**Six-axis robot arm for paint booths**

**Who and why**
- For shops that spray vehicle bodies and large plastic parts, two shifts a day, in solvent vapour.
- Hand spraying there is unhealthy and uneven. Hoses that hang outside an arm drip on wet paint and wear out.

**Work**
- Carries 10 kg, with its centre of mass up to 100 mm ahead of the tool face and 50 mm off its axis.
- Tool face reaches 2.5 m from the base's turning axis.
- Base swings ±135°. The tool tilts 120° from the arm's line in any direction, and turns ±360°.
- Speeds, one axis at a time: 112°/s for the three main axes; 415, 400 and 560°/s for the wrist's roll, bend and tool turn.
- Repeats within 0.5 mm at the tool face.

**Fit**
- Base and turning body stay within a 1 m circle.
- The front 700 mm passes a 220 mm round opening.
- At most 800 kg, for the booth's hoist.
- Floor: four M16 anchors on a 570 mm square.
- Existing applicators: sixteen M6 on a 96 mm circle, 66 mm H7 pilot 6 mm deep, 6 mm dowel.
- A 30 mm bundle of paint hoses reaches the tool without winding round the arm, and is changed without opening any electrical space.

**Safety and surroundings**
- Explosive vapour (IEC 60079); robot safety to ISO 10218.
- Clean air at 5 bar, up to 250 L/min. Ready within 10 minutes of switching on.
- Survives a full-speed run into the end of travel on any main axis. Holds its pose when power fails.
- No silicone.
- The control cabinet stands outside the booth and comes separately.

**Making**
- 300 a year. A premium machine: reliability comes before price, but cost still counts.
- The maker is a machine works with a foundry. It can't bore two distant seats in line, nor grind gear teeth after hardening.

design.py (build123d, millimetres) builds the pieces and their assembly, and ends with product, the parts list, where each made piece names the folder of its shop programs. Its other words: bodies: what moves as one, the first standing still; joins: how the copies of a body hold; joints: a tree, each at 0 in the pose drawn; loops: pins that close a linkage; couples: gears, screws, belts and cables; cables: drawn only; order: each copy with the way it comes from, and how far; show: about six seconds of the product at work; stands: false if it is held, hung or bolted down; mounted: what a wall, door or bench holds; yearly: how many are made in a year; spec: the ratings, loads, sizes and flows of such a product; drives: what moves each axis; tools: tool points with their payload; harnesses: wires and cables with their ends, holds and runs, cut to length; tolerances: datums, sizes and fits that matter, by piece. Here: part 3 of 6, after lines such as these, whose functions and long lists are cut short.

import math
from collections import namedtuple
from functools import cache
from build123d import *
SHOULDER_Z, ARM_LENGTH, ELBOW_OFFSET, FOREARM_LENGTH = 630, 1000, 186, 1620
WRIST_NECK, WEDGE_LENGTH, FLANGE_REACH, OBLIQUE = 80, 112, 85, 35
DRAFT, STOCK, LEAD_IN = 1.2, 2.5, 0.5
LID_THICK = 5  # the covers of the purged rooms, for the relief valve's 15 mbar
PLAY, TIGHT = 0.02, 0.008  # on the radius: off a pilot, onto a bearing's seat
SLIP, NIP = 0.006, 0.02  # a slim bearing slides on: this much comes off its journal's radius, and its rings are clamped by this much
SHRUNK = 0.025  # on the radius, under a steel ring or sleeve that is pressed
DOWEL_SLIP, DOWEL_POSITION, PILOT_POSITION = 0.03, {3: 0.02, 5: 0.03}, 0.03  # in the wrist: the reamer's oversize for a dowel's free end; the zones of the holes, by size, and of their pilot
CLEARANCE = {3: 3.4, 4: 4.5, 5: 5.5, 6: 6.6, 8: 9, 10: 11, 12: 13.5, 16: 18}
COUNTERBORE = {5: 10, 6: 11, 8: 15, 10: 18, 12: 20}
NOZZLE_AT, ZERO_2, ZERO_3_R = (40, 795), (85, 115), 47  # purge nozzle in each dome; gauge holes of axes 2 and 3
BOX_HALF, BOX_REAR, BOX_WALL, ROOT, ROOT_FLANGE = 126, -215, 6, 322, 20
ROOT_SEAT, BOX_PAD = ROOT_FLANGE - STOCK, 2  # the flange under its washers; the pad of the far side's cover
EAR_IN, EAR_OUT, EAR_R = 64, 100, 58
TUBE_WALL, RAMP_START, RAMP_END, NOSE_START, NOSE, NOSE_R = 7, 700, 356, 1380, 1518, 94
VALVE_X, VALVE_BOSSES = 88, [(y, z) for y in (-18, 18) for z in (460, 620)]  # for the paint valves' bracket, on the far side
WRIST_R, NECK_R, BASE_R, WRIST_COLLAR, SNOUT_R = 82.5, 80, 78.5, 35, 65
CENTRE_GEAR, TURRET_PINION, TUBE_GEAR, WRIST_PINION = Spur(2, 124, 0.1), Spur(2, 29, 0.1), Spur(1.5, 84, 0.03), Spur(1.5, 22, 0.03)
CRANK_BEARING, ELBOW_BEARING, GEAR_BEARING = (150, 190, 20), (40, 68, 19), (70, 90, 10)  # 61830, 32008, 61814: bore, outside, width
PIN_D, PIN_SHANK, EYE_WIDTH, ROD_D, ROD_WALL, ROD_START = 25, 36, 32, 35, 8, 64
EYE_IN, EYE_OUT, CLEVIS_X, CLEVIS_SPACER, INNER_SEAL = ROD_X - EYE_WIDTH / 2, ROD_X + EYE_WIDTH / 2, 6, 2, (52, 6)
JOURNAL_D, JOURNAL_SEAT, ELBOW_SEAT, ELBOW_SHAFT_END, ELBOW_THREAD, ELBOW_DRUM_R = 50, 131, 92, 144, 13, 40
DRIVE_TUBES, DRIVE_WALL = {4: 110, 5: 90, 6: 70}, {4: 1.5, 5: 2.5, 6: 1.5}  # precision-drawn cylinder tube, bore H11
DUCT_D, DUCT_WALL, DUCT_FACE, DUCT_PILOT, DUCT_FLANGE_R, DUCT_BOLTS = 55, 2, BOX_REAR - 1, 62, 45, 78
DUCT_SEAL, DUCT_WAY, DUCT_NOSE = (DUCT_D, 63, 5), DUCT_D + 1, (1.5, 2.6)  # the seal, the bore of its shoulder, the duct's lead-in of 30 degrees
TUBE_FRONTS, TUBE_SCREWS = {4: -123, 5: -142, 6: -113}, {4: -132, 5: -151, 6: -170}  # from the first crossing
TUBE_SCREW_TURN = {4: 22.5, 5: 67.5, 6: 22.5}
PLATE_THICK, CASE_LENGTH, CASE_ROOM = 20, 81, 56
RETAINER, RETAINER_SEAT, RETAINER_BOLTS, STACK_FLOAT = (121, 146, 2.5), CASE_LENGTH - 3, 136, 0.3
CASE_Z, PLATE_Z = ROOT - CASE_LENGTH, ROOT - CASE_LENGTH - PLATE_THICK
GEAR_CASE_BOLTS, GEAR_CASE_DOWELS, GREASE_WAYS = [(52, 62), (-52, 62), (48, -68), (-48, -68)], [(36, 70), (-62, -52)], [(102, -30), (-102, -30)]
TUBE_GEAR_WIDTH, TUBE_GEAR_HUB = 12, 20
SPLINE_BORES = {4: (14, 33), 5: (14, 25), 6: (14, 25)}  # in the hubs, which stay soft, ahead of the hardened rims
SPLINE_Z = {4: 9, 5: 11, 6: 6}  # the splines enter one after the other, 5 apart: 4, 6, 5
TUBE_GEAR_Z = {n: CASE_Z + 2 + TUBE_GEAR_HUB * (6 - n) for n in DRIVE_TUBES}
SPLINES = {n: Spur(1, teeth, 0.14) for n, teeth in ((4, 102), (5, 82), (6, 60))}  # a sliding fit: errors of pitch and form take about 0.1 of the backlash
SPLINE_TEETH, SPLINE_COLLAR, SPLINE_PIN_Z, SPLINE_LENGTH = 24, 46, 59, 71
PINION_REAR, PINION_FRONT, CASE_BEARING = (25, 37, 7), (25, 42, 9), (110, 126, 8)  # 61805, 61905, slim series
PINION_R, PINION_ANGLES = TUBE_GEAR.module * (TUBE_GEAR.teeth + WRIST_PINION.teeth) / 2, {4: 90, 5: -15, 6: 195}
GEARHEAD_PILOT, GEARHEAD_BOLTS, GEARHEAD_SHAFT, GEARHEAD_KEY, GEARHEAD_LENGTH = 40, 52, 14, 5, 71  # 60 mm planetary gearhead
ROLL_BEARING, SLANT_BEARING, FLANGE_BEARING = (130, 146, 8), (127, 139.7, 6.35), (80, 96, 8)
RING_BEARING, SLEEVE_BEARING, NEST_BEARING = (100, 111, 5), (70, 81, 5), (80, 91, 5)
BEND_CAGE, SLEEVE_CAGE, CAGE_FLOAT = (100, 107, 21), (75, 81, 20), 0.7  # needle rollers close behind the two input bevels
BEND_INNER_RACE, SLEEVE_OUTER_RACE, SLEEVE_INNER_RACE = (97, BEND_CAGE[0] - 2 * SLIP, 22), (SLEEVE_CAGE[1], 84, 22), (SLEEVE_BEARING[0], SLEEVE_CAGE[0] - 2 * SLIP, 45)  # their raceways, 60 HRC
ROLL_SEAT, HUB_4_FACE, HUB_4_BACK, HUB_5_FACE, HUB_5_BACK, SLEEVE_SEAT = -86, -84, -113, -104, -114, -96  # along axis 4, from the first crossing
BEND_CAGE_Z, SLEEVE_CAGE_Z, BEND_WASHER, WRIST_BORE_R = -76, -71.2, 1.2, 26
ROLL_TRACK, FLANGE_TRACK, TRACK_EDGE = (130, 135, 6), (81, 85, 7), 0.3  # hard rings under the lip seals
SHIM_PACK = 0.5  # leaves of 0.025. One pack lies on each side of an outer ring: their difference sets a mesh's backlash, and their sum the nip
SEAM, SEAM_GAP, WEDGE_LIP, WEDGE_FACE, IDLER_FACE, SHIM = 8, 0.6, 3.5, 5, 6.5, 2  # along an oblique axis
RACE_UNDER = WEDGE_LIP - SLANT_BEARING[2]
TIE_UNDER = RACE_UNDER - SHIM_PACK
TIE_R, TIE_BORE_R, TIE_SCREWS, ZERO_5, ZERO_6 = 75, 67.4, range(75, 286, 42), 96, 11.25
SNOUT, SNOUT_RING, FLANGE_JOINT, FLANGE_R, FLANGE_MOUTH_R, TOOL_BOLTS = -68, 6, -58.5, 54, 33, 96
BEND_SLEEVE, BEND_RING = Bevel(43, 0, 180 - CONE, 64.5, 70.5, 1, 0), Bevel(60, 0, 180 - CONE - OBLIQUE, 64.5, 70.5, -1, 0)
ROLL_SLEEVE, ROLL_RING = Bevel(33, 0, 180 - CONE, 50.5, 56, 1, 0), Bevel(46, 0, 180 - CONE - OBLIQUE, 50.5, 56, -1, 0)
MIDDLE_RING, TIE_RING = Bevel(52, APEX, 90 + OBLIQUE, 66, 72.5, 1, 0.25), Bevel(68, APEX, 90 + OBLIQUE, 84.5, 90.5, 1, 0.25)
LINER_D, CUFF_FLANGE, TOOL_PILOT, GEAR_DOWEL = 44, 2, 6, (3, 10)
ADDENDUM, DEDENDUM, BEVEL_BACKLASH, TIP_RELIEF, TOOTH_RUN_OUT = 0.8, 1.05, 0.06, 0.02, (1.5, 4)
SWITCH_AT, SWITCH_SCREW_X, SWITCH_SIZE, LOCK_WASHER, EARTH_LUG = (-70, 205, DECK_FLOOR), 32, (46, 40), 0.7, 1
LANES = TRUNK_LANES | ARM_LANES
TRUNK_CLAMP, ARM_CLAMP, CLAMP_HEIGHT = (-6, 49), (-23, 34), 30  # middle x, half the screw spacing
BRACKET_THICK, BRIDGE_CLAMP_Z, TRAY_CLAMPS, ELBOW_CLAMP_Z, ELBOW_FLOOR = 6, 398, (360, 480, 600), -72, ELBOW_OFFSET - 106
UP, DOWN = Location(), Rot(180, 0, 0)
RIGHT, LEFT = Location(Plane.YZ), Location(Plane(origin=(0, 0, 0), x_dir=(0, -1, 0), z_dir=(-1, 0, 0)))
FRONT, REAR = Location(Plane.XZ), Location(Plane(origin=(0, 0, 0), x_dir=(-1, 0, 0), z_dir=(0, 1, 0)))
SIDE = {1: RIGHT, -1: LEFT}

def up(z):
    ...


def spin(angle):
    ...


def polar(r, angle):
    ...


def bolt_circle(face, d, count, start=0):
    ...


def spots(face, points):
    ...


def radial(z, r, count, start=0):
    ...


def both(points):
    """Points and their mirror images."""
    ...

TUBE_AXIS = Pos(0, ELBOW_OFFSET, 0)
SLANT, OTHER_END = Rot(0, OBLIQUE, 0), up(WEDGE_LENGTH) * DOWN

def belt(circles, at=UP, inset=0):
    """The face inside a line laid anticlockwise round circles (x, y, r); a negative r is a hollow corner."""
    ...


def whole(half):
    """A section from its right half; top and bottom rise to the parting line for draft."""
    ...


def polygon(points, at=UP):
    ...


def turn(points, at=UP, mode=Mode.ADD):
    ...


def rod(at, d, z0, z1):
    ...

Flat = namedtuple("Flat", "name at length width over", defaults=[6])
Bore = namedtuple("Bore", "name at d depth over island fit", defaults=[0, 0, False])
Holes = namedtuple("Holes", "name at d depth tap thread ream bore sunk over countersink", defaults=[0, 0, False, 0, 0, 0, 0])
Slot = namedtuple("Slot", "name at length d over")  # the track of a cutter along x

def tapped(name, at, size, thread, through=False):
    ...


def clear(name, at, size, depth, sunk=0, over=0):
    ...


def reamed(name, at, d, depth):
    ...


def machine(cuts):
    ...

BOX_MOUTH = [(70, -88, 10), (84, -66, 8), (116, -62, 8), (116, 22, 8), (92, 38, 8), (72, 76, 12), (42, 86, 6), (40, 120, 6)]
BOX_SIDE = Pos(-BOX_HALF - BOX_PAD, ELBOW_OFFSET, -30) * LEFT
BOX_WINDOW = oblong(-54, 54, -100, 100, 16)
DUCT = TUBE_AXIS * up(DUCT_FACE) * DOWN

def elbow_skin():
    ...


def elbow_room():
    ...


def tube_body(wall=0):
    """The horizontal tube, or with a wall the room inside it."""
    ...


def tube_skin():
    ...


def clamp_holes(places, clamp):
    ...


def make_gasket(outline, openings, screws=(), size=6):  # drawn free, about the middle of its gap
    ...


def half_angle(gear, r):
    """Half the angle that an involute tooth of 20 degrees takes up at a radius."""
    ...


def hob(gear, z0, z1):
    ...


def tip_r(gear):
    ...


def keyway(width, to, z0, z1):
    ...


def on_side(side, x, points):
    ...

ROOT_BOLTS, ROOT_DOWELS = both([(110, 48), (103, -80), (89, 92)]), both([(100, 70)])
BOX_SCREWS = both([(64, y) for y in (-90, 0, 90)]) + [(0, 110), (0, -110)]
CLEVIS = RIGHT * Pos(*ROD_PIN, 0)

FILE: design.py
BOX = dict(
    face=Flat("tube face", TUBE_AXIS * Pos(0, 14, ROOT), 262, 242),
    bolts=tapped("tube bolts", spots(TUBE_AXIS * up(ROOT), ROOT_BOLTS), 10, 22, True),
    dowels=reamed("tube dowels", spots(TUBE_AXIS * up(ROOT), ROOT_DOWELS), 10, 17.5),
    **{f"{name}{side}": Bore(name, SIDE[side] * up(x), d, depth, fit=fit) for side in SIDE for name, x, d, depth, fit in (
        ("bearing seat", EAR_OUT, ELBOW_BEARING[1] - 2 * SHRUNK, EAR_OUT - ELBOW_SEAT + ELBOW_BEARING[2], True), ("cage relief", ELBOW_SEAT - ELBOW_BEARING[2], 60, 3, False), ("inner seal", ELBOW_SEAT - ELBOW_BEARING[2] - 3, INNER_SEAL[0], 7, True))},
    shank=Bore("pin's shank", CLEVIS * up(EAR_OUT), PIN_SHANK, EAR_OUT - EAR_IN + 1, fit=True),
    spacer=Holes("spacer seat", [CLEVIS * up(EYE_IN - CLEVIS_SPACER)], PIN_SHANK - 0.5, 0, over=3),
    pin=reamed("clevis pin", [CLEVIS * up(EYE_IN)], PIN_D, EYE_IN - CLEVIS_X + 3),
    washer=Holes("washer seat, through the far ear", [CLEVIS * up(CLEVIS_X) * DOWN], 32, 0, over=EAR_OUT + CLEVIS_X),
    zero=reamed("gauge hole, axis 3", on_side(-1, EAR_OUT, [(-ZERO_3_R, 0)]), 6, 12),
    duct_face=Flat("duct face", DUCT, 98, 98, 4),
    duct=Bore("duct way", DUCT, DUCT_PILOT, 18),
    mouth=tapped("duct screws", bolt_circle(DUCT, DUCT_BOLTS, 4, 45), 5, 10),
    side=Flat("gasket seat", BOX_SIDE * spin(90), 246, 154, 3),
    cover=tapped("cover screws", spots(BOX_SIDE, BOX_SCREWS), 6, 13, True),
    clamp=tapped("cable clamp", clamp_holes([Pos(ARM_CLAMP[0], ELBOW_FLOOR, ELBOW_CLAMP_Z) * FRONT], ARM_CLAMP), 6, 12, True))


def make_elbow_housing():
    with BuildPart() as housing:
        add(elbow_skin())
        add(elbow_room(), mode=Mode.SUBTRACT)
        machine(BOX.values())
    return housing.part


ELBOW_SWITCH = Pos(-15, -50) * DOWN * spin(90)
ELBOW_COVER_TAPS = tapped("pressure switch", spots(ELBOW_SWITCH, both([(SWITCH_SCREW_X, 0)])), 6, LID_THICK, True)


def make_elbow_cover():  # it carries the elbow housing's pressure switch
    with BuildPart() as cover:
        with BuildSketch():
            add(belt(BOX_WINDOW, inset=-20))
            with Locations(BOX_SCREWS):
                Circle(CLEARANCE[6] / 2, mode=Mode.SUBTRACT)
            with Locations(ELBOW_SWITCH.position):
                Circle(2.5, mode=Mode.SUBTRACT)  # outside air to the switch
        extrude(amount=LID_THICK)
        machine([ELBOW_COVER_TAPS])
    return cover.part


def make_elbow_gasket():
    return make_gasket(belt(BOX_WINDOW, inset=-20), [belt(BOX_WINDOW)], BOX_SCREWS)


DUCT_ENDS = (DUCT_FACE - CASE_Z, 0)
HOSE_DUCT_SECTION = [(DUCT_D / 2 - DUCT_WALL, DUCT_ENDS[0], 0), (DUCT_D / 2 - DUCT_NOSE[0], DUCT_ENDS[0]), (DUCT_D / 2, DUCT_ENDS[0] + DUCT_NOSE[1]), (DUCT_D / 2, 0, 0), (DUCT_D / 2 - DUCT_WALL, 0, 0)]
DUCT_MOUTH_SECTION = [(DUCT_D / 2 + 0.2, -14), (DUCT_PILOT / 2 - 0.2, -14), (DUCT_PILOT / 2 - 0.2, 0), (DUCT_FLANGE_R, 0), (DUCT_FLANGE_R, 4, 1), (DUCT_D / 2 - DUCT_WALL, 4, 2.5), (DUCT_D / 2 - DUCT_WALL, 0), (DUCT_D / 2 + 0.2, 0)]
DUCT_MOUTH_HOLES = clear("screw holes", bolt_circle(up(4), DUCT_BOLTS, 4, 45), 5, 4)


def make_hose_duct():  # it leads the paint hoses past the purged motors into the innermost drive tube; a hand in the side opening guides its nose into the seal
    with BuildPart() as duct:
        turn(HOSE_DUCT_SECTION)
    return duct.part


def make_duct_mouth():
    with BuildPart() as mouth:
        turn(DUCT_MOUTH_SECTION)
        machine([DUCT_MOUTH_HOLES])
    return mouth.part


WRIST_BOLTS, WRIST_DOWELS = bolt_circle(UP, 175, 12, 15), bolt_circle(UP, 170, 2)  # dowels in place of a pilot, which no machine here can bore in so long a piece
TUBE_CUTS = dict(
    root=Flat("root face", Pos(0, 14, ROOT) * DOWN, 262, 242, 4),
    bolts=clear("root bolts", [at * DOWN for at in spots(up(ROOT), ROOT_BOLTS)], 10, ROOT_FLANGE),
    **{f"{name}{side}": Slot("washer seats", Pos(side * x, y, ROOT + ROOT_SEAT + 10) * SIDE[side] * spin(180 * (side * y > 0)), length, 20, BOX_HALF - x + 1)
       for side in SIDE for name, x, y, length in (("upper", 78, 88, 116), ("lower", 90, -45, 150))},
    dowels=reamed("root dowels", [at * DOWN for at in spots(up(ROOT), ROOT_DOWELS)], 10, 13.5),
    case=tapped("gear case bolts", [at * DOWN for at in spots(up(ROOT), GEAR_CASE_BOLTS)], 8, ROOT_FLANGE, True),
    case_dowels=reamed("gear case dowels", [at * DOWN for at in spots(up(ROOT), GEAR_CASE_DOWELS)], 6, 10),
    grease=tapped("grease inlet and outlet", [at * DOWN for at in spots(up(ROOT), GREASE_WAYS)], 10, ROOT_FLANGE, True),
    valves=tapped("paint valves", on_side(-1, VALVE_X, VALVE_BOSSES), 8, 11),
    nose=Flat("wrist face", up(NOSE), 2 * NOSE_R + 6, 2 * NOSE_R + 6, 4),
    wrist_dowels=reamed("wrist dowels", [up(NOSE) * at for at in WRIST_DOWELS], 6, 10),
    wrist=tapped("wrist bolts", [up(NOSE) * at for at in WRIST_BOLTS], 5, 14))


def make_horizontal_tube():
    with BuildPart() as tube:
        add(tube_skin())
        add(tube_body(TUBE_WALL), mode=Mode.SUBTRACT)
        machine(TUBE_CUTS.values())
    return tube.part


GEARHEADS = {n: Pos(*polar(PINION_R, angle), 0) for n, angle in PINION_ANGLES.items()}
PLATE = dict(
    seat=Bore("bearing seat", up(PLATE_THICK), GEAR_BEARING[1], GEAR_BEARING[2], fit=True),  # H7: the bearing is pressed onto its gear first, and slides in with it
    relief=Bore("inner ring relief", up(PLATE_THICK - GEAR_BEARING[2]), GEAR_BEARING[1] - 6, 1),
    **{f"pinion{n}": Bore("pinion bearing", at * up(PLATE_THICK), PINION_REAR[1] - 2 * TIGHT, PINION_REAR[2], fit=True) for n, at in GEARHEADS.items()},
    **{f"pilot{n}": Bore("gearhead pilot", at * DOWN, GEARHEAD_PILOT, 4, fit=True) for n, at in GEARHEADS.items()},
    seal=Bore("duct seal", DOWN, DUCT_SEAL[1], DUCT_SEAL[2] + 1, fit=True),  # duct and purge air both push the seal onto its shoulder
    way=Bore("duct way", up(DUCT_SEAL[2] + 1) * DOWN, DUCT_WAY, 4),
    screws=clear("gearhead screws", [hole for at in GEARHEADS.values() for hole in bolt_circle(at * up(PLATE_THICK), GEARHEAD_BOLTS, 4, 45)], 5, PLATE_THICK, PLATE_THICK - 9),
    purge=tapped("purge nozzle", [Pos(LANES["air"][0], -62, 0) * DOWN], 10, PLATE_THICK, True),
    dowels=reamed("dowels", spots(up(PLATE_THICK), GEAR_CASE_DOWELS), 6, 10),
    bolts=clear("gear case bolts", [at * DOWN for at in spots(UP, GEAR_CASE_BOLTS)], 8, PLATE_THICK))


@cache
def plate_blank():
    with BuildSketch() as blank:
        add(belt(whole(BOX_MOUTH), inset=3))
        Circle(DUCT_WAY / 2 - 1.5, mode=Mode.SUBTRACT)
        with Locations(*GEARHEADS.values()):
            Circle(PINION_REAR[1] / 2 - 1.5, mode=Mode.SUBTRACT)
    return blank.sketch


def make_motor_plate():
    with BuildPart() as plate:
        extrude(plate_blank(), PLATE_THICK)
        machine(PLATE.values())
    return plate.part


GEAR_CASE_OUTLINE = sorted([(0, PINION_R, 28)] + [(*at, 9) for at in GEAR_CASE_BOLTS] + [(x - math.copysign(9, x), y + 3, 20) for x, y in GREASE_WAYS],
                           key=lambda circle: math.atan2(circle[1], circle[0]))
GEAR_ROOM = [
    Bore("gear room", DOWN, 134, CASE_ROOM),
    *[Bore("pinion room", at * DOWN, PINION_FRONT[1] + 3, CASE_ROOM) for at in GEARHEADS.values()],
    *[Bore("grease pocket", Pos(x - math.copysign(9, x), y + 3) * DOWN, 28, CASE_ROOM) for x, y in GREASE_WAYS],
    *[Bore("pinion bearing", at * up(CASE_ROOM) * DOWN, PINION_FRONT[1], PINION_FRONT[2] + 0.1, fit=True) for at in GEARHEADS.values()],
    *[Bore("inner ring relief", at * up(CASE_ROOM + PINION_FRONT[2]) * DOWN, PINION_FRONT[1] - 5, 1.5) for at in GEARHEADS.values()],
    reamed("plate dowels", [at * DOWN for at in spots(UP, GEAR_CASE_DOWELS)], 6, 8)]
RETAINER_SCREWS, CASE_BEARING_Z, GEAR_SHOULDER = bolt_circle(UP, RETAINER_BOLTS, 3, 30), RETAINER_SEAT - CASE_BEARING[2], CASE_BEARING[0] + 3
GEAR_CASE_FRONT = [
    Bore("retainer seat", up(CASE_LENGTH), RETAINER[1] + 0.6, CASE_LENGTH - RETAINER_SEAT),
    Bore("gear bearing", up(RETAINER_SEAT), CASE_BEARING[1] - 2 * TIGHT, CASE_BEARING[2], fit=True),
    Bore("inner ring relief", up(CASE_BEARING_Z), CASE_BEARING[1] - 5, 1),
    Bore("hub way", up(CASE_BEARING_Z - 1), GEAR_SHOULDER + 0.6, CASE_BEARING_Z - CASE_ROOM),
    clear("bolts", spots(up(CASE_LENGTH), GEAR_CASE_BOLTS), 8, CASE_LENGTH),
    Holes("grease ways", spots(up(CASE_LENGTH), GREASE_WAYS), 5.8, CASE_LENGTH - CASE_ROOM + 1),
    reamed("tube dowels", spots(up(CASE_LENGTH), GEAR_CASE_DOWELS), 6, 8)]
RETAINER_TAPS = tapped("retainer screws", [up(RETAINER_SEAT) * at for at in RETAINER_SCREWS], 3, 7)
RETAINER_HOLES = Holes("screws", [up(RETAINER[2]) * at for at in RETAINER_SCREWS], CLEARANCE[3], RETAINER[2] + 1, countersink=6.9)


def make_gear_case():  # with the motor plate it carries each pinion at both ends, and keeps the grease from the purged motor room
    with BuildPart() as case:
        extrude(belt(GEAR_CASE_OUTLINE), CASE_LENGTH)
        machine([*GEAR_ROOM, *GEAR_CASE_FRONT, RETAINER_TAPS])
    return case.part


def make_bearing_retainer():  # it shuts the front bearing into the gear case, and with it the three gears; the tube's flange stands over it
    with BuildPart() as retainer:
        turn(ring_section(*RETAINER[:2], 0, RETAINER[2], 0))
        machine([RETAINER_HOLES])
    return retainer.part


def spline_r(axis, height=0):
    return SPLINES[axis].module * (SPLINES[axis].teeth / 2 + height)


def spline_hole(axis):
    """The broach's outline."""
    spline = SPLINES[axis]._replace(backlash=0)
    flank = [(r, half_angle(spline, r)) for r in (spline_r(axis, height) for height in (-1.1, 0, 1.25))]
    return [polar(r, 360 * k / spline.teeth + side * angle) for k in range(spline.teeth) for side in (-1, 1) for r, angle in flank[::-side]]

def tube_gear_section(axis):
    """Each gear runs on the next one, the first also in the gear case and the last in the motor plate; from shoulder to shoulder the stack is shut in between these two."""
    tip, bore, (z0, z1) = tip_r(TUBE_GEAR), spline_r(axis, -1), SPLINE_BORES[axis]
    behind, ahead = {4: (RING_BEARING, CASE_BEARING), 5: (NEST_BEARING, RING_BEARING), 6: (GEAR_BEARING, NEST_BEARING)}[axis]
    if axis == 4:
        r, end, mouth = ahead[0] / 2, CASE_Z + RETAINER_SEAT - TUBE_GEAR_Z[axis], spline_r(axis, 1.5)
        stop = end - ahead[2] - STACK_FLOAT
        front = [(GEAR_SHOULDER / 2, TUBE_GEAR_WIDTH), (GEAR_SHOULDER / 2, stop, 0.2), (r, stop), (r, end), (mouth, end), (mouth, z1)]
    else:
        r = ahead[0] / 2 + TIGHT
        front = [(r + 2, TUBE_GEAR_WIDTH), (r + 2, TUBE_GEAR_HUB), (r, TUBE_GEAR_HUB), (r, z1)]
    if axis == 6:
        r, end, way = behind[0] / 2 + TIGHT, -2 - behind[2], spline_r(axis, 1.5)
        back = [(way, end), (r, end), (r, -2), (r + 3, -2), (r + 3, 0)]
    else:
        r, way = behind[1] / 2, behind[1] / 2 - 2
        back = [(way, behind[2]), (r, behind[2]), (r, 0)]
    return [*back, (tip, 0, 0), (tip, TUBE_GEAR_WIDTH, 0), *front, (bore, z1, 1), (bore, z0), (way, z0)]


def make_tube_gear(axis):
    z0, z1 = SPLINE_BORES[axis]
    with BuildPart() as gear:
        turn(tube_gear_section(axis))
        extrude(polygon(spline_hole(axis), up(z0 - 1)), z1 - z0 + 2, dir=(0, 0, 1), mode=Mode.SUBTRACT, clean=False)
        hob(TUBE_GEAR, 0, TUBE_GEAR_WIDTH)
    return gear.part


def spline_end_section(axis):
    bore, neck, tip, collar, spigot = spline_r(axis, -4), spline_r(axis, -1.5), tip_r(SPLINES[axis]), DRIVE_TUBES[axis] / 2, spigot_r(axis)
    return [(bore, 0), (tip, 0, 1), (tip, SPLINE_TEETH, 0), (neck, SPLINE_TEETH + 5, 0), (neck, SPLINE_COLLAR - 3), (collar, SPLINE_COLLAR - 3), (collar, SPLINE_COLLAR, 0.2), (spigot, SPLINE_COLLAR),
            (spigot, SPLINE_LENGTH), (spigot - 3, SPLINE_LENGTH), (spigot - 3, SPLINE_COLLAR + 6, 0), (bore, SPLINE_COLLAR, 0)]


def spline_pins(axis, z=0):
    return reamed("cross pins", radial(z + SPLINE_PIN_Z, DRIVE_TUBES[axis] / 2, 2), 4, 8)


def make_spline_end(axis):  # bonded and pinned into its tube; it slides 3 either way in its gear, which takes up the tube's length
    with BuildPart() as end:
        turn(spline_end_section(axis))
        machine([spline_pins(axis)])
        hob(SPLINES[axis], 0, SPLINE_TEETH + 4.5)
    return end.part


def pinion_teeth(axis):
    return TUBE_GEAR_Z[axis] - PLATE_Z - 1, TUBE_GEAR_Z[axis] - PLATE_Z + TUBE_GEAR_WIDTH + 1


PINION_START, PINION_SHOULDER = 7, PLATE_THICK + CASE_ROOM
REAR_JOURNAL, FRONT_JOURNAL = PINION_REAR[0] / 2, PINION_FRONT[0] / 2 + TIGHT  # h5, pushed by hand into the bearing in the plate; k5, under a pressed bearing


def wrist_pinion_section(axis):
    (z0, z1), r, tip, start, end = pinion_teeth(axis), GEARHEAD_SHAFT / 2, tip_r(WRIST_PINION), PINION_START, PINION_SHOULDER + PINION_FRONT[2]
    return [(r, start), (REAR_JOURNAL, start), (REAR_JOURNAL, PLATE_THICK), (14, PLATE_THICK, 0.2), (14, z0), (tip, z0, 0), (tip, z1, 0), (14, z1), (14, PINION_SHOULDER, 0.2),
            (FRONT_JOURNAL, PINION_SHOULDER), (FRONT_JOURNAL, end), (9.5, end, 0), (9.5, 32), (r, 31.1)]


WRIST_PINION_KEY = (GEARHEAD_KEY, GEARHEAD_SHAFT / 2 + 2.3, 5, 33)


def make_wrist_pinion(axis):  # it runs in two bearings of its own, so the gearhead's shaft gives torque only
    with BuildPart() as pinion:
        turn(wrist_pinion_section(axis))
        keyway(*WRIST_PINION_KEY)
        hob(WRIST_PINION, *pinion_teeth(axis))
    return pinion.part


def drive_tube_ends(axis):
    return TUBE_GEAR_Z[axis] + SPLINE_Z[axis] + SPLINE_COLLAR - FOREARM_LENGTH - WRIST_NECK, TUBE_FRONTS[axis]


def drive_tube_holes(axis):
    return [Holes("hub screws", radial(TUBE_SCREWS[axis], DRIVE_TUBES[axis] / 2, 4, TUBE_SCREW_TURN[axis]), 5.1, DRIVE_WALL[axis] + 1), spline_pins(axis, drive_tube_ends(axis)[0] - SPLINE_COLLAR)]


def make_drive_tube(axis):  # both ends are bonded on spigots, with a gap of 0.1 and under 1 MPa at peak torque
    rear, front = drive_tube_ends(axis)
    with BuildPart() as tube:
        with BuildSketch(Plane.XY.offset(rear)):
            Circle(DRIVE_TUBES[axis] / 2)
            Circle(DRIVE_TUBES[axis] / 2 - DRIVE_WALL[axis], mode=Mode.SUBTRACT)
        extrude(amount=front - rear)
        machine(drive_tube_holes(axis))
    return tube.part


# ================================================================ wrist
def seats(bearing):
    """The radii of a slim bearing's journal (g5) and housing (H7)."""
    return bearing[0] / 2 - SLIP, bearing[1] / 2


def cage_room(cage, z):
    """The shoulders that guide a needle cage."""
    return z - CAGE_FLOAT, z + cage[2] + CAGE_FLOAT


def gear_dowels(z, places, facing=UP, slip=0):
    """Four dowels carry the torque across each screwed joint of the wrist."""
    return reamed("dowels", [up(z) * at * facing for at in places], GEAR_DOWEL[0] + slip, GEAR_DOWEL[1] / 2 + 1)


def between(screws):
    """Halfway between every other pair of a circle's screws."""
    return [spin(180 / len(screws)) * at for at in screws[::2]]


def gauge_hole(axis, at):
    return Holes(f"gauge hole, axis {axis}", [at], 4, 3.5, over=1)


def cone_point(gear, distance, height):
    """r and z of a point at a cone distance, so many modules above the pitch cone."""
    z, r = polar(1, gear.angle)
    rise = gear.face * height * 2 * distance * r / gear.teeth
    return distance * r - rise * z, gear.apex + distance * z + rise * r


def gap_half(gear, distance, height):
    """Half a tooth gap's width there; the flank is the arc that follows the back cone's involute, relieved at tip and root."""
    z, r = polar(1, gear.angle)
    curve = -2 * gear.face * z / gear.teeth
    flank = math.radians(20) + curve * math.pi / 4
    return (math.pi / 4 + height * math.tan(flank) + height ** 2 * curve / (2 * math.sin(flank) * math.cos(flank) ** 3)) * 2 * distance * r / gear.teeth + BEVEL_BACKLASH / 4 + TIP_RELIEF * height ** 2


def crown(gear):
    """The blank's outline over the teeth: root and tip outside, tip and root inside."""
    return [(*cone_point(gear, distance, height), 0) for distance, height in ((gear.outer, -1.2), (gear.outer, ADDENDUM), (gear.inner, ADDENDUM), (gear.inner, -1.2))]


def bevel_teeth(gear):  # finish-milled in steel that is hard already, since no machine here grinds or laps them after a quench
    sections = []
    for distance in (gear.inner - TOOTH_RUN_OUT[0], gear.outer + TOOTH_RUN_OUT[1]):
        a, b = ([Vector(cone_point(gear, distance, h)[0], side * gap_half(gear, distance, h), cone_point(gear, distance, h)[1]) for h in (-DEDENDUM, 0, 1)] for side in SIDE)
        sections.append(Wire([Edge.make_three_point_arc(*a), Edge.make_line(a[2], b[2]), Edge.make_three_point_arc(*b[::-1]), Edge.make_line(b[0], a[0])]))
    gap = Solid.make_loft(sections, ruled=True)
    add([spin(360 * (k + gear.phase) / gear.teeth) * gap for k in range(gear.teeth)], mode=Mode.SUBTRACT, clean=False)


ROLL_IN, ROLL_OUT, ROLL_BACK = *seats(ROLL_BEARING), ROLL_SEAT - ROLL_BEARING[2]
RING_IN, RING_OUT = seats(RING_BEARING)
BASE_Z = NOSE - FOREARM_LENGTH - WRIST_NECK
MOUNTING_FLANGE_SECTION = [(69.5, BASE_Z), (NOSE_R + 1, BASE_Z), (NOSE_R + 1, BASE_Z + 8), (ROLL_OUT - PLAY, BASE_Z + 8), (ROLL_OUT - PLAY, ROLL_BACK + NIP), (69.5, ROLL_BACK + NIP)]
MOUNTING_FLANGE_HOLES = [clear("wrist bolts", [up(BASE_Z) * at * DOWN for at in WRIST_BOLTS], 5, 8), reamed("dowels", [up(BASE_Z) * at * DOWN for at in WRIST_DOWELS], 6, 10)]


def make_mounting_flange():  # its spigot clamps the bearing of axis 4
    with BuildPart() as flange:
        turn(MOUNTING_FLANGE_SECTION)
        machine(MOUNTING_FLANGE_HOLES)
    return flange.part


WRIST_BASE_SECTION = [(ROLL_OUT, BASE_Z + 8), (NOSE_R, BASE_Z + 8), (NOSE_R, BASE_Z + WRIST_COLLAR, 1), (BASE_R, BASE_Z + WRIST_COLLAR), (BASE_R, -WRIST_NECK - 0.5), (70.5, -WRIST_NECK - 0.5), (70.5, ROLL_SEAT), (ROLL_OUT, ROLL_SEAT)]
WRIST_BASE = dict(
    heads=Holes("bolt heads", [up(BASE_Z + WRIST_COLLAR) * at for at in WRIST_BOLTS], COUNTERBORE[5], 6),
    zero=gauge_hole(4, up(-WRIST_NECK - 8) * LEFT * up(BASE_R)),
    bolts=clear("wrist bolts", [up(BASE_Z + 8) * at * DOWN for at in WRIST_BOLTS], 5, WRIST_COLLAR - 8))


def make_wrist_base():
    with BuildPart() as base:
        turn(WRIST_BASE_SECTION)
        machine(WRIST_BASE.values())
    return base.part


def ball_point(z):
    return math.sqrt(WRIST_R ** 2 - z ** 2), z


TIE_PLACES = [at for angle in TIE_SCREWS for at in radial(2, 0, 1, angle)]
SLANT_CUTS = dict(
    face=Flat("oblique face", SLANT * up(SEAM), 196, 170, 76),
    seat=Bore("tie gear seat", SLANT * up(SEAM), 2 * TIE_R, SEAM - TIE_UNDER + SHIM, fit=True),
    room=Bore("gear room", SLANT * up(TIE_UNDER - SHIM), 143, 11),
    screws=Holes("tie gear screws", [SLANT * at * up(WRIST_R - 0.1) for at in TIE_PLACES], CLEARANCE[4], 9, over=3, countersink=9.2))
HUB_4_BOLTS, HUB_5_BOLTS = bolt_circle(UP, 120.5, 8), bolt_circle(UP, 91, 8)
BEND_CAGE_ROOM, SLEEVE_CAGE_ROOM = cage_room(BEND_CAGE, BEND_CAGE_Z), cage_room(SLEEVE_CAGE, SLEEVE_CAGE_Z)
ROLL_TRACK_R, FLANGE_TRACK_R, CAGE_GUIDE_R = ROLL_TRACK[0] / 2 + SHRUNK, FLANGE_TRACK[0] / 2 + SHRUNK, BEND_CAGE[1] / 2 - 1.5
FIRST_HOUSING_SECTION = [(RING_OUT, HUB_4_FACE), (ROLL_TRACK_R, HUB_4_FACE), (ROLL_TRACK_R, -WRIST_NECK), (NECK_R, -WRIST_NECK, 1.5), (NECK_R, -math.sqrt(WRIST_R ** 2 - NECK_R ** 2), -WRIST_R),
                         (WRIST_R, 0, -WRIST_R), (*ball_point(56), 0), (CAGE_GUIDE_R, 56, 0), (CAGE_GUIDE_R, BEND_CAGE_ROOM[1], 0.2), (RING_OUT, BEND_CAGE_ROOM[1])]
FIRST_HOUSING_HOLES = [tapped("hub screws", [up(HUB_4_FACE) * at * DOWN for at in HUB_4_BOLTS], 4, 12.5), gear_dowels(HUB_4_FACE, between(HUB_4_BOLTS), DOWN, DOWEL_SLIP),
                       gauge_hole(4, up(8 - WRIST_NECK) * LEFT * up(NECK_R)), gauge_hole(5, SLANT * spin(ZERO_5) * up(2) * RIGHT * up(WRIST_R))]
WRIST_PLUG = radial(-57, NECK_R - 3, 1, -45)
WRIST_PLUG_SEAT = [Holes("plug seat", WRIST_PLUG, 26, 0, over=4), tapped("grease plug", WRIST_PLUG, 16, 16)._replace(depth=27)]


def make_first_housing():
    with BuildPart() as housing:
        turn(FIRST_HOUSING_SECTION)
        machine([*SLANT_CUTS.values(), *FIRST_HOUSING_HOLES, *WRIST_PLUG_SEAT])
    return housing.part


def make_hard_ring(size):  # the track of a lip seal or of needles, plunge ground and pressed up to a shoulder
    with BuildPart() as ring:
        turn(ring_section(*size[:2], 0, size[2], TRACK_EDGE))
    return ring.part


NEEDLE_RACE_R = BEND_CAGE[1] / 2
NEEDLE_RACE_SECTION = [(NEEDLE_RACE_R - 0.2, HUB_5_FACE + SHIM_PACK, 0.2), (RING_OUT - SLIP, HUB_5_FACE + SHIM_PACK, 0.3), (RING_OUT - SLIP, HUB_4_FACE - 1.5),
                       (RING_OUT - 0.3, HUB_4_FACE - 0.5), (RING_OUT - 0.3, HUB_4_FACE + 0.5), (RING_OUT + SHRUNK, HUB_4_FACE + 1.5),
                       (RING_OUT + SHRUNK, BEND_CAGE_ROOM[1], 0.3), (NEEDLE_RACE_R, BEND_CAGE_ROOM[1], 0.3), (NEEDLE_RACE_R, BEND_CAGE_ROOM[0]), (CAGE_GUIDE_R, BEND_CAGE_ROOM[0], 0.2),
                       (CAGE_GUIDE_R, HUB_5_FACE + 4, 0.2), (NEEDLE_RACE_R - 0.2, HUB_5_FACE + 4)]


def make_needle_race():  # pressed into the first housing; it centres the roll hub and clamps the bend bearing's outer ring
    with BuildPart() as race:
        turn(NEEDLE_RACE_SECTION)
    return race.part


FLANGE_SEAT, FLANGE_IN, FLANGE_OUT = SNOUT + FLANGE_BEARING[2], *seats(FLANGE_BEARING)
SNOUT_BOLTS, FLANGE_BOLTS = bolt_circle(UP, 104, 6, 30), bolt_circle(UP, 60.5, 8)
THIRD_HOUSING_SECTION = [(FLANGE_OUT, SNOUT), (SNOUT_R, SNOUT), (*ball_point(-25), -WRIST_R), (WRIST_R, 0, -WRIST_R), (*ball_point(56), 0), (53.5, 56, 0), (53.5, -40), (45.5, -48),
                         (45.5, FLANGE_SEAT + SHIM_PACK - NIP), (FLANGE_OUT, FLANGE_SEAT + SHIM_PACK - NIP)]
THIRD_HOUSING_HOLES = tapped("nose ring screws", [up(SNOUT) * at * DOWN for at in SNOUT_BOLTS], 3, 7)


def make_third_housing():
    with BuildPart() as housing:
        turn(THIRD_HOUSING_SECTION)
        machine([*SLANT_CUTS.values(), THIRD_HOUSING_HOLES])
    return housing.part


WEDGE_ENDS, RING_BOLTS, IDLER_BOLTS = (SLANT, OTHER_END * SLANT), bolt_circle(UP, 119, 12, 15), bolt_circle(UP, 90, 8)
RING_DOWELS = [spin(15) * RING_BOLTS[k] for k in (1, 3, 7, 9)]


@cache
def wedge_skin():
    with BuildPart() as skin:
        turn([(0, -WRIST_R, -WRIST_R), (WRIST_R, 0), (WRIST_R, WEDGE_LENGTH, -WRIST_R), (0, WEDGE_LENGTH + WRIST_R)], spin(-90))
        for at in WEDGE_ENDS:  # stock on the oblique faces, with draft
            lean = Rot(math.copysign(DRAFT, -at.y_axis.direction.Y), 0, 0).inverse()
            split(bisect_by=Plane(at * up(-0.5) * lean), keep=Keep.TOP)
        split(bisect_by=Plane(REAR), keep=Keep.TOP)
        extrude(skin.faces().sort_by(Axis.Y)[0], STOCK)
        with Locations((12.5, 0, WEDGE_LENGTH / 2)):
            Box(160, 200, WEDGE_LENGTH + 85, mode=Mode.INTERSECT)
    return skin.part


@cache
def wedge_room():
    with BuildPart() as room:
        for at in WEDGE_ENDS:
            turn([(0, -6), (51, -6), (51, 12), (62.8, 21), (62.8, 38, 3), (0, 38)], at * spin(math.copysign(90, -at.y_axis.direction.Y)))
        add(rod(Pos(8, 0, 0) * spin(-90), 84, 10, WEDGE_LENGTH - 10))
        split(bisect_by=Plane(REAR * up(-8)), keep=Keep.TOP)
    return room.part


def wedge_end_cuts(at):
    """One end of a pair of halves."""
    return [Flat("lip", at * up(WEDGE_LIP), 210, 172, 5),
            Bore("seam", at * up(WEDGE_LIP), 210, SEAM + SEAM_GAP - WEDGE_LIP, 0, 140),
            Bore("tie gear groove", at * up(WEDGE_LIP), 2 * TIE_R + 1.6, 19.5, 0, 132.6),
            Bore("seal seat", at * up(SEAM + SEAM_GAP), 2 * TIE_R + 6, 3, 0, 140),
            Bore("ring seat", at * up(WEDGE_LIP), SLANT_BEARING[0] + 2 * PLAY, WEDGE_FACE - WEDGE_LIP),
            Bore("shim seat", at * up(WEDGE_FACE), RING_BEARING[1] + 0.2, SHIM_PACK),
            Bore("idler way", at * up(WEDGE_FACE), 107.4, 11),
            tapped("ring screws", [at * up(WEDGE_FACE) * hole for hole in RING_BOLTS], 3, 6),
            gear_dowels(0, [at * up(WEDGE_FACE) * hole for hole in RING_DOWELS], slip=DOWEL_SLIP)]


WEDGE_END_CUTS = [[cut._replace(at=[hole * DOWN for hole in cut.at] if isinstance(cut, Holes) else cut.at * DOWN) for cut in wedge_end_cuts(at)] for at in WEDGE_ENDS]
WEDGE_DOWELS = [Pos(64, 0, WEDGE_LENGTH / 2 + side * 34) * FRONT for side in SIDE]
WEDGE_CUTS = dict(
    face=Flat("joint face", Pos(8, 0, WEDGE_LENGTH / 2) * FRONT * spin(90), 220, 170, 3),
    tap=tapped("joint screw", [Pos(62, 0, WEDGE_LENGTH / 2 + 14) * FRONT], 6, 13),
    hole=clear("joint screw", [Pos(62, 0, WEDGE_LENGTH / 2 - 14) * FRONT], 6, 30),
    dowel=reamed("own dowel", WEDGE_DOWELS[:1], 5, 9),
    dowel_way=reamed("other half's dowel", WEDGE_DOWELS[1:], 5 + DOWEL_SLIP, 9),
    zero=gauge_hole(5, SLANT * spin(ZERO_5) * up(2 * SEAM) * RIGHT * up(WRIST_R + 1)),
    head=Holes("screw head", [Pos(62, 30, WEDGE_LENGTH / 2 - 14) * REAR], COUNTERBORE[6], 0, over=32))


def make_wedge_half():  # split lengthwise, so that it closes round the middle idlers; two are bored as one and stay a pair
    with BuildPart() as half:
        add(wedge_skin())
        add(wedge_room(), mode=Mode.SUBTRACT)
        machine([*WEDGE_END_CUTS[0], *WEDGE_END_CUTS[1], *WEDGE_CUTS.values()])
    return half.part


def spigot_r(axis):
    return DRIVE_TUBES[axis] / 2 - DRIVE_WALL[axis] - 0.1


def spigot_screws(axis):
    return tapped("tube screws", radial(TUBE_SCREWS[axis], spigot_r(axis), 4, TUBE_SCREW_TURN[axis]), 5, 7, True)


BEND_BACK = HUB_5_FACE - RING_BEARING[2]
ROLL_HUB_SECTION = [(48, TUBE_SCREWS[4] - 9), (spigot_r(4), TUBE_SCREWS[4] - 9), (spigot_r(4), TUBE_FRONTS[4]), (56.3, TUBE_FRONTS[4]), (56.3, HUB_4_BACK), (67.5, HUB_4_BACK), (67.5, ROLL_BACK + NIP),
                    (ROLL_IN, ROLL_BACK + NIP), (ROLL_IN, ROLL_SEAT), (ROLL_IN - 0.6, HUB_4_FACE), (RING_OUT, HUB_4_FACE), (RING_OUT, BEND_BACK - SHIM_PACK + NIP), (53.5, BEND_BACK - SHIM_PACK + NIP),
                    (53.5, HUB_5_BACK - 5), (48, HUB_5_BACK - 5)]
ROLL_HUB_HOLES = [clear("housing screws", [up(HUB_4_FACE) * at for at in HUB_4_BOLTS], 4, HUB_4_FACE - HUB_4_BACK), gear_dowels(HUB_4_FACE, between(HUB_4_BOLTS))]


def make_roll_hub():
    with BuildPart() as hub:
        turn(ROLL_HUB_SECTION)
        machine([*ROLL_HUB_HOLES, spigot_screws(4)])
    return hub.part


SLEEVE_IN, SLEEVE_OUT, SLEEVE_BACK, BEND_JOINT = *seats(SLEEVE_BEARING), SLEEVE_SEAT - SLEEVE_BEARING[2], HUB_5_FACE + BEND_WASHER
BEND_HUB_SECTION = [(37, TUBE_SCREWS[5] - 9), (spigot_r(5), TUBE_SCREWS[5] - 9), (spigot_r(5), HUB_5_BACK), (52, HUB_5_BACK), (52, BEND_BACK + NIP), (RING_IN, BEND_BACK + NIP), (RING_IN, HUB_5_FACE, 0.3),
                    (SLEEVE_OUT - PLAY, HUB_5_FACE), (SLEEVE_OUT - PLAY, SLEEVE_BACK + NIP, 0.3), (38.5, SLEEVE_BACK + NIP, 0.3), (38.5, HUB_5_BACK + 2), (37, HUB_5_BACK)]
BEND_HUB_HOLES = [clear("sleeve screws", [up(HUB_5_FACE) * at for at in HUB_5_BOLTS], 3, HUB_5_FACE - HUB_5_BACK), gear_dowels(HUB_5_FACE, between(HUB_5_BOLTS))]


def make_bend_hub():
    with BuildPart() as hub:
        turn(BEND_HUB_SECTION)
        machine([*BEND_HUB_HOLES, spigot_screws(5)])
    return hub.part


def make_bend_washer():  # the front shoulder of the bend bearing's inner ring; it is loose so that the needle cage can pass onto the sleeve
    with BuildPart() as washer:
        with BuildSketch():
            Circle(RING_BEARING[0] / 2 + 1.8)
            Circle(SLEEVE_OUT + 0.15, mode=Mode.SUBTRACT)
            with Locations(HUB_5_BOLTS + between(HUB_5_BOLTS)):
                Circle(CLEARANCE[3] / 2, mode=Mode.SUBTRACT)
        extrude(amount=BEND_WASHER)
    return washer.part


def under(point, z):
    return point[0], z


def inside(point, r):
    return r, point[1]


BEND_RACE_Z, BEND_RACE_SEAT, OUTER_RACE_SEAT = BEND_CAGE_Z - 0.5, BEND_INNER_RACE[0] / 2 + SHRUNK, SLEEVE_OUTER_RACE[1] / 2 - SHRUNK
BEND_RACE_STOP = BEND_RACE_Z + BEND_INNER_RACE[2]
BEND_SLEEVE_SECTION = [(SLEEVE_OUT, BEND_JOINT, 0.3), (48.2, BEND_JOINT, 0.3), (48.2, BEND_RACE_Z - 1), (BEND_RACE_SEAT, BEND_RACE_Z), (BEND_RACE_SEAT, BEND_RACE_STOP), (49.8, BEND_RACE_STOP, 0.1),
                       (49.8, BEND_RACE_STOP + 0.4), *crown(BEND_SLEEVE), (OUTER_RACE_SEAT, SLEEVE_CAGE_ROOM[1] + 1.2), (OUTER_RACE_SEAT, SLEEVE_CAGE_ROOM[0]),
                       (38.5, SLEEVE_CAGE_ROOM[0], 0.2), (38.5, SLEEVE_SEAT, 0.2), (SLEEVE_OUT, SLEEVE_SEAT)]
BEND_SLEEVE_HOLES = [tapped("hub screws", [up(BEND_JOINT) * at * DOWN for at in HUB_5_BOLTS], 3, 6), gear_dowels(BEND_JOINT, between(HUB_5_BOLTS), DOWN, DOWEL_SLIP)]


def make_bend_sleeve():  # it carries a needle race inside and one outside
    with BuildPart() as sleeve:
        turn(BEND_SLEEVE_SECTION)
        machine(BEND_SLEEVE_HOLES)
        bevel_teeth(BEND_SLEEVE)
    return sleeve.part


SPACER_R, SPACER_BACK, INNER_RACE_SEAT, INNER_RACE_Z = 34, TUBE_FRONTS[6] + 2, SLEEVE_INNER_RACE[0] / 2 + SHRUNK, SLEEVE_SEAT + SHIM_PACK
INNER_RACE_STOP = INNER_RACE_Z + SLEEVE_INNER_RACE[2]
ROLL_SLEEVE_SECTION = [(WRIST_BORE_R, TUBE_SCREWS[6] - 9), (spigot_r(6), TUBE_SCREWS[6] - 9), (spigot_r(6), TUBE_FRONTS[6]), (SPACER_R + SHRUNK, SPACER_BACK - 0.5), (SPACER_R + SHRUNK, SLEEVE_BACK + 0.5),
                       (SLEEVE_IN, SLEEVE_BACK + 0.5), (SLEEVE_IN, SLEEVE_CAGE_Z - 4), (SLEEVE_IN - 0.3, SLEEVE_CAGE_Z - 3), (SLEEVE_IN - 0.3, SLEEVE_CAGE_Z - 2), (INNER_RACE_SEAT, SLEEVE_CAGE_Z - 1),
                       (INNER_RACE_SEAT, INNER_RACE_STOP), (39, INNER_RACE_STOP, 0.2), (39, -44), *crown(ROLL_SLEEVE), inside(crown(ROLL_SLEEVE)[3], WRIST_BORE_R)]


def make_roll_sleeve():  # at peak torque its needle cage takes 4.1 kN, and the crossed roller bearing 1.5 kN and the thrust
    with BuildPart() as sleeve:
        turn(ROLL_SLEEVE_SECTION)
        machine([spigot_screws(6)])
        bevel_teeth(ROLL_SLEEVE)
    return sleeve.part


SLEEVE_SPACER_SECTION = [(SPACER_R, SPACER_BACK), (36.5, SPACER_BACK), (36.5, SLEEVE_BACK, 0.2), (SPACER_R, SLEEVE_BACK)]


def make_sleeve_spacer():  # pressed on until it clamps the inner ring and its shims
    with BuildPart() as spacer:
        turn(SLEEVE_SPACER_SECTION)
    return spacer.part


RING_SEAT, IDLER_SEAT, SLANT_IN, SLANT_OUT = -6, -5.5, *seats(SLANT_BEARING)
RING_BODY = [(66, RACE_UNDER + NIP), (SLANT_IN, RACE_UNDER + NIP), (SLANT_IN, WEDGE_FACE), (RING_OUT, WEDGE_FACE), (RING_OUT, NIP - SHIM_PACK), (53.5, NIP - SHIM_PACK), (53.5, -3.3), (56.3, -3.3), (56.3, RING_SEAT, 0.3)]
WEDGE_RING_SECTION = [(66, RING_SEAT), *RING_BODY]
BEND_RING_SECTION = [under(crown(BEND_RING)[2], RING_SEAT), *crown(BEND_RING)[2::-1], under(crown(BEND_RING)[0], RING_SEAT), (66, RING_SEAT), *RING_BODY]
RING_HOLES = clear("wedge screws", [up(WEDGE_FACE) * at for at in RING_BOLTS], 3, WEDGE_FACE - RING_SEAT)
BEND_RING_DOWELS = gear_dowels(WEDGE_FACE, RING_DOWELS)


def make_bend_ring():  # concave by 10 degrees
    with BuildPart() as ring:
        turn(BEND_RING_SECTION)
        machine([RING_HOLES, BEND_RING_DOWELS])
        bevel_teeth(BEND_RING)
    return ring.part


def make_wedge_ring():
    with BuildPart() as ring:
        turn(WEDGE_RING_SECTION)
        machine([RING_HOLES])
    return ring.part


OUTER_IDLER_SECTION = [(41.5, IDLER_SEAT), under(crown(ROLL_RING)[2], IDLER_SEAT), *crown(ROLL_RING)[2::-1], under(crown(ROLL_RING)[0], -3.9), (52, -3.9), (52, NIP), (RING_IN, NIP), (RING_IN, IDLER_FACE), (41.5, IDLER_FACE)]
OUTER_IDLER_HOLES = [clear("idler screws", [up(IDLER_FACE) * at for at in IDLER_BOLTS], 3, IDLER_FACE - IDLER_SEAT), gear_dowels(IDLER_FACE, between(IDLER_BOLTS))]


def make_outer_idler():  # concave by 10 degrees
    with BuildPart() as idler:
        turn(OUTER_IDLER_SECTION)
        machine(OUTER_IDLER_HOLES)
        bevel_teeth(ROLL_RING)
    return idler.part


MIDDLE_IDLER_SECTION = [(41.5, IDLER_FACE), (RING_IN + PLAY, IDLER_FACE), (RING_IN + PLAY, WEDGE_FACE, 0.3), (52, WEDGE_FACE, 0.3), (52, 17), *crown(MIDDLE_RING), (47.5, 17), (47.5, 11.5), (41.5, 11.5)]
MIDDLE_IDLER_HOLES = [tapped("idler screws", [up(IDLER_FACE) * at * DOWN for at in IDLER_BOLTS], 3, 5, True), gear_dowels(IDLER_FACE, between(IDLER_BOLTS), DOWN, DOWEL_SLIP)]


def make_middle_idler():
    with BuildPart() as idler:
        turn(MIDDLE_IDLER_SECTION)
        machine(MIDDLE_IDLER_HOLES)
        bevel_teeth(MIDDLE_RING)
    return idler.part


TIE_SHOULDER = WEDGE_LIP + SHIM_PACK - NIP
TIE_GEAR_SECTION = [(SLANT_OUT, TIE_UNDER), (TIE_R - PLAY, TIE_UNDER), (TIE_R - PLAY, crown(TIE_RING)[1][1] + 0.1, 0), *crown(TIE_RING)[2:], under(crown(TIE_RING)[3], TIE_SHOULDER), (SLANT_OUT, TIE_SHOULDER)]
TIE_GEAR_HOLES = tapped("housing screws", [at * up(TIE_R) for at in TIE_PLACES], 4, 5.5, True)


def make_tie_gear():  # one in each end housing: meshing, they make the oblique joints turn in opposite senses
    with BuildPart() as gear:
        turn(TIE_GEAR_SECTION)
        machine([TIE_GEAR_HOLES])
        bevel_teeth(TIE_RING)
    return gear.part


def make_race_shim():  # ground on both faces; it shuts the outer ring and its shims into the tie gear
    with BuildPart() as shim:
        with BuildSketch():
            Circle(TIE_R - 0.3)
            Circle(TIE_BORE_R, mode=Mode.SUBTRACT)
        extrude(amount=SHIM)
    return shim.part


NOSE_RING_SECTION = [(45.5, SNOUT - SNOUT_RING), (SNOUT_R - 3, SNOUT - SNOUT_RING), (SNOUT_R, SNOUT - 4), (SNOUT_R, SNOUT, 0), (FLANGE_OUT + 0.5, SNOUT), (FLANGE_OUT + 0.5, SNOUT - SHIM_PACK), (45.5, SNOUT - SHIM_PACK, 0.3)]
NOSE_RING_HOLES = Holes("screws", [up(SNOUT - SNOUT_RING) * at * DOWN for at in SNOUT_BOLTS], CLEARANCE[3], SNOUT_RING + 1, countersink=6.9)
NOSE_RING_ZERO = gauge_hole(6, Pos(*polar(FLANGE_R + 4, 180 + ZERO_6), SNOUT - SNOUT_RING) * DOWN)  # in line with the tool flange's dowel hole


def make_nose_ring():
    with BuildPart() as ring:
        turn(NOSE_RING_SECTION)
        machine([NOSE_RING_HOLES, NOSE_RING_ZERO])
    return ring.part


FLANGE_GEAR_SEAT = -44
FLANGE_GEAR_SECTION = [(WRIST_BORE_R, FLANGE_JOINT), (FLANGE_IN + PLAY, FLANGE_JOINT), (FLANGE_IN + PLAY, FLANGE_SEAT, 0.3), (42, FLANGE_SEAT, 0.3), (42, -52), under(crown(ROLL_SLEEVE)[1], -50),
                       *crown(ROLL_SLEEVE)[1:], under(crown(ROLL_SLEEVE)[3], FLANGE_GEAR_SEAT), (WRIST_BORE_R, FLANGE_GEAR_SEAT)]
FLANGE_GEAR_HOLES = [clear("flange screws", [up(FLANGE_JOINT) * at * DOWN for at in FLANGE_BOLTS], 3, FLANGE_GEAR_SEAT - FLANGE_JOINT), gear_dowels(FLANGE_JOINT, between(FLANGE_BOLTS), DOWN)]


def make_flange_gear():
    with BuildPart() as gear:
        turn(FLANGE_GEAR_SECTION)
        machine(FLANGE_GEAR_HOLES)
        bevel_teeth(ROLL_SLEEVE)
    return gear.part


MOUTH_Z, FLANGE_BACK = -66, SNOUT - FLANGE_TRACK[2] + NIP
TOOL_FLANGE_SECTION = [(FLANGE_MOUTH_R, -FLANGE_REACH), (FLANGE_R, -FLANGE_REACH), (FLANGE_R, FLANGE_BACK), (FLANGE_TRACK_R, FLANGE_BACK), (FLANGE_TRACK_R, SNOUT - 1), (FLANGE_IN, SNOUT - 0.2), (FLANGE_IN, FLANGE_JOINT),
                       (WRIST_BORE_R, FLANGE_JOINT), (WRIST_BORE_R, MOUTH_Z), (FLANGE_MOUTH_R, MOUTH_Z)]
TOOL_FLANGE = dict(
    tool=tapped("applicator screws", bolt_circle(up(-FLANGE_REACH) * DOWN, TOOL_BOLTS, 16), 6, 10, True),
    dowel=reamed("applicator dowel", [Pos(*polar(39.5, ZERO_6), -FLANGE_REACH) * DOWN], 6, 8),
    gear_dowels=gear_dowels(FLANGE_JOINT, between(FLANGE_BOLTS), slip=DOWEL_SLIP),
    gear=tapped("gear screws", [up(FLANGE_JOINT) * at for at in FLANGE_BOLTS], 3, FLANGE_JOINT - MOUTH_Z, True))


def make_tool_flange():
    with BuildPart() as flange:
        turn(TOOL_FLANGE_SECTION)
        machine(TOOL_FLANGE.values())
    return flange.part


BUSH_Z = (TOOL_PILOT - FLANGE_REACH, MOUTH_Z - CUFF_FLANGE)
LINER_BUSH_SECTION = [(FLANGE_MOUTH_R - 3, BUSH_Z[0]), (FLANGE_MOUTH_R + 0.045, BUSH_Z[0]), (FLANGE_MOUTH_R + 0.045, BUSH_Z[1]), (LINER_D / 2, BUSH_Z[1]), (LINER_D / 2, BUSH_Z[1] - 2)]


def make_liner_bush():  # it squeezes the flange of the liner's cuff, and gives the hoses a bell mouth
    with BuildPart() as bush:
        turn(LINER_BUSH_SECTION)
    return bush.part


# ================================================================ bought pieces
CAP_HEAD = {3: (5.5, 2.5), 4: (7, 3), 5: (8.5, 4), 6: (10, 5), 8: (13, 6), 10: (16, 8), 12: (18, 10)}  # ISO 4762: head, key
BUTTON_HEAD = {5: (9.5, 2.75, 3), 6: (10.5, 3.3, 4)}  # ISO 7380: head, height, key


def hexagon(across, z0, z1, mode=Mode.ADD):
    extrude(polygon([polar(across / math.sqrt(3), 60 * k) for k in range(6)], up(z0)), z1 - z0, dir=(0, 0, 1), mode=mode)


def shank(d, length):
    return [(0, -length), (d / 2, -length, min(0.12 * d, 0.6))]


def ring_section(bore, outside, z0, z1, lead=LEAD_IN):
    return [(bore / 2, z0, lead), (outside / 2, z0, lead), (outside / 2, z1, lead), (bore / 2, z1, lead)]


@cache
def make_cap_screw(d, length):
    head, key = CAP_HEAD[d]
    with BuildPart() as screw:
        turn([*shank(d, length), (d / 2, 0), (head / 2, 0, 0), (head / 2, d, d / 10), (0, d)])
        hexagon(key, 0.45 * d, d, Mode.SUBTRACT)
    return screw.part


@cache
def make_button_screw(d, length):
    head, height, key = BUTTON_HEAD[d]
    with BuildPart() as screw:
        turn([*shank(d, length), (d / 2, 0), (head / 2, 0, 0), (head / 2, 0.5, -head / 2), (0.62 * key, height, 0), (0, height)])
        hexagon(key, 0.4 * height, height, Mode.SUBTRACT)
    return screw.part


def make_sunk_screw(d, length):
    with BuildPart() as screw:
        turn([*shank(d, length), (d / 2, -0.62 * d), (1.12 * d, 0), (0, 0)])
        hexagon(d / 2 + 0.5, -0.45 * d, 0, Mode.SUBTRACT)
    return screw.part


def make_set_screw(d, length):
    with BuildPart() as screw:
        turn([*shank(d, length), (d / 2, 0, 0), (0, 0)])
        hexagon(d / 2, -0.4 * length, 0, Mode.SUBTRACT)
    return screw.part


def make_pin(d, z0, z1):
    with BuildPart() as pin:
        turn([(0, z0), (d / 2, z0, min(d / 10, 1)), (d / 2, z1, min(d / 10, 1)), (0, z1)])
    return pin.part
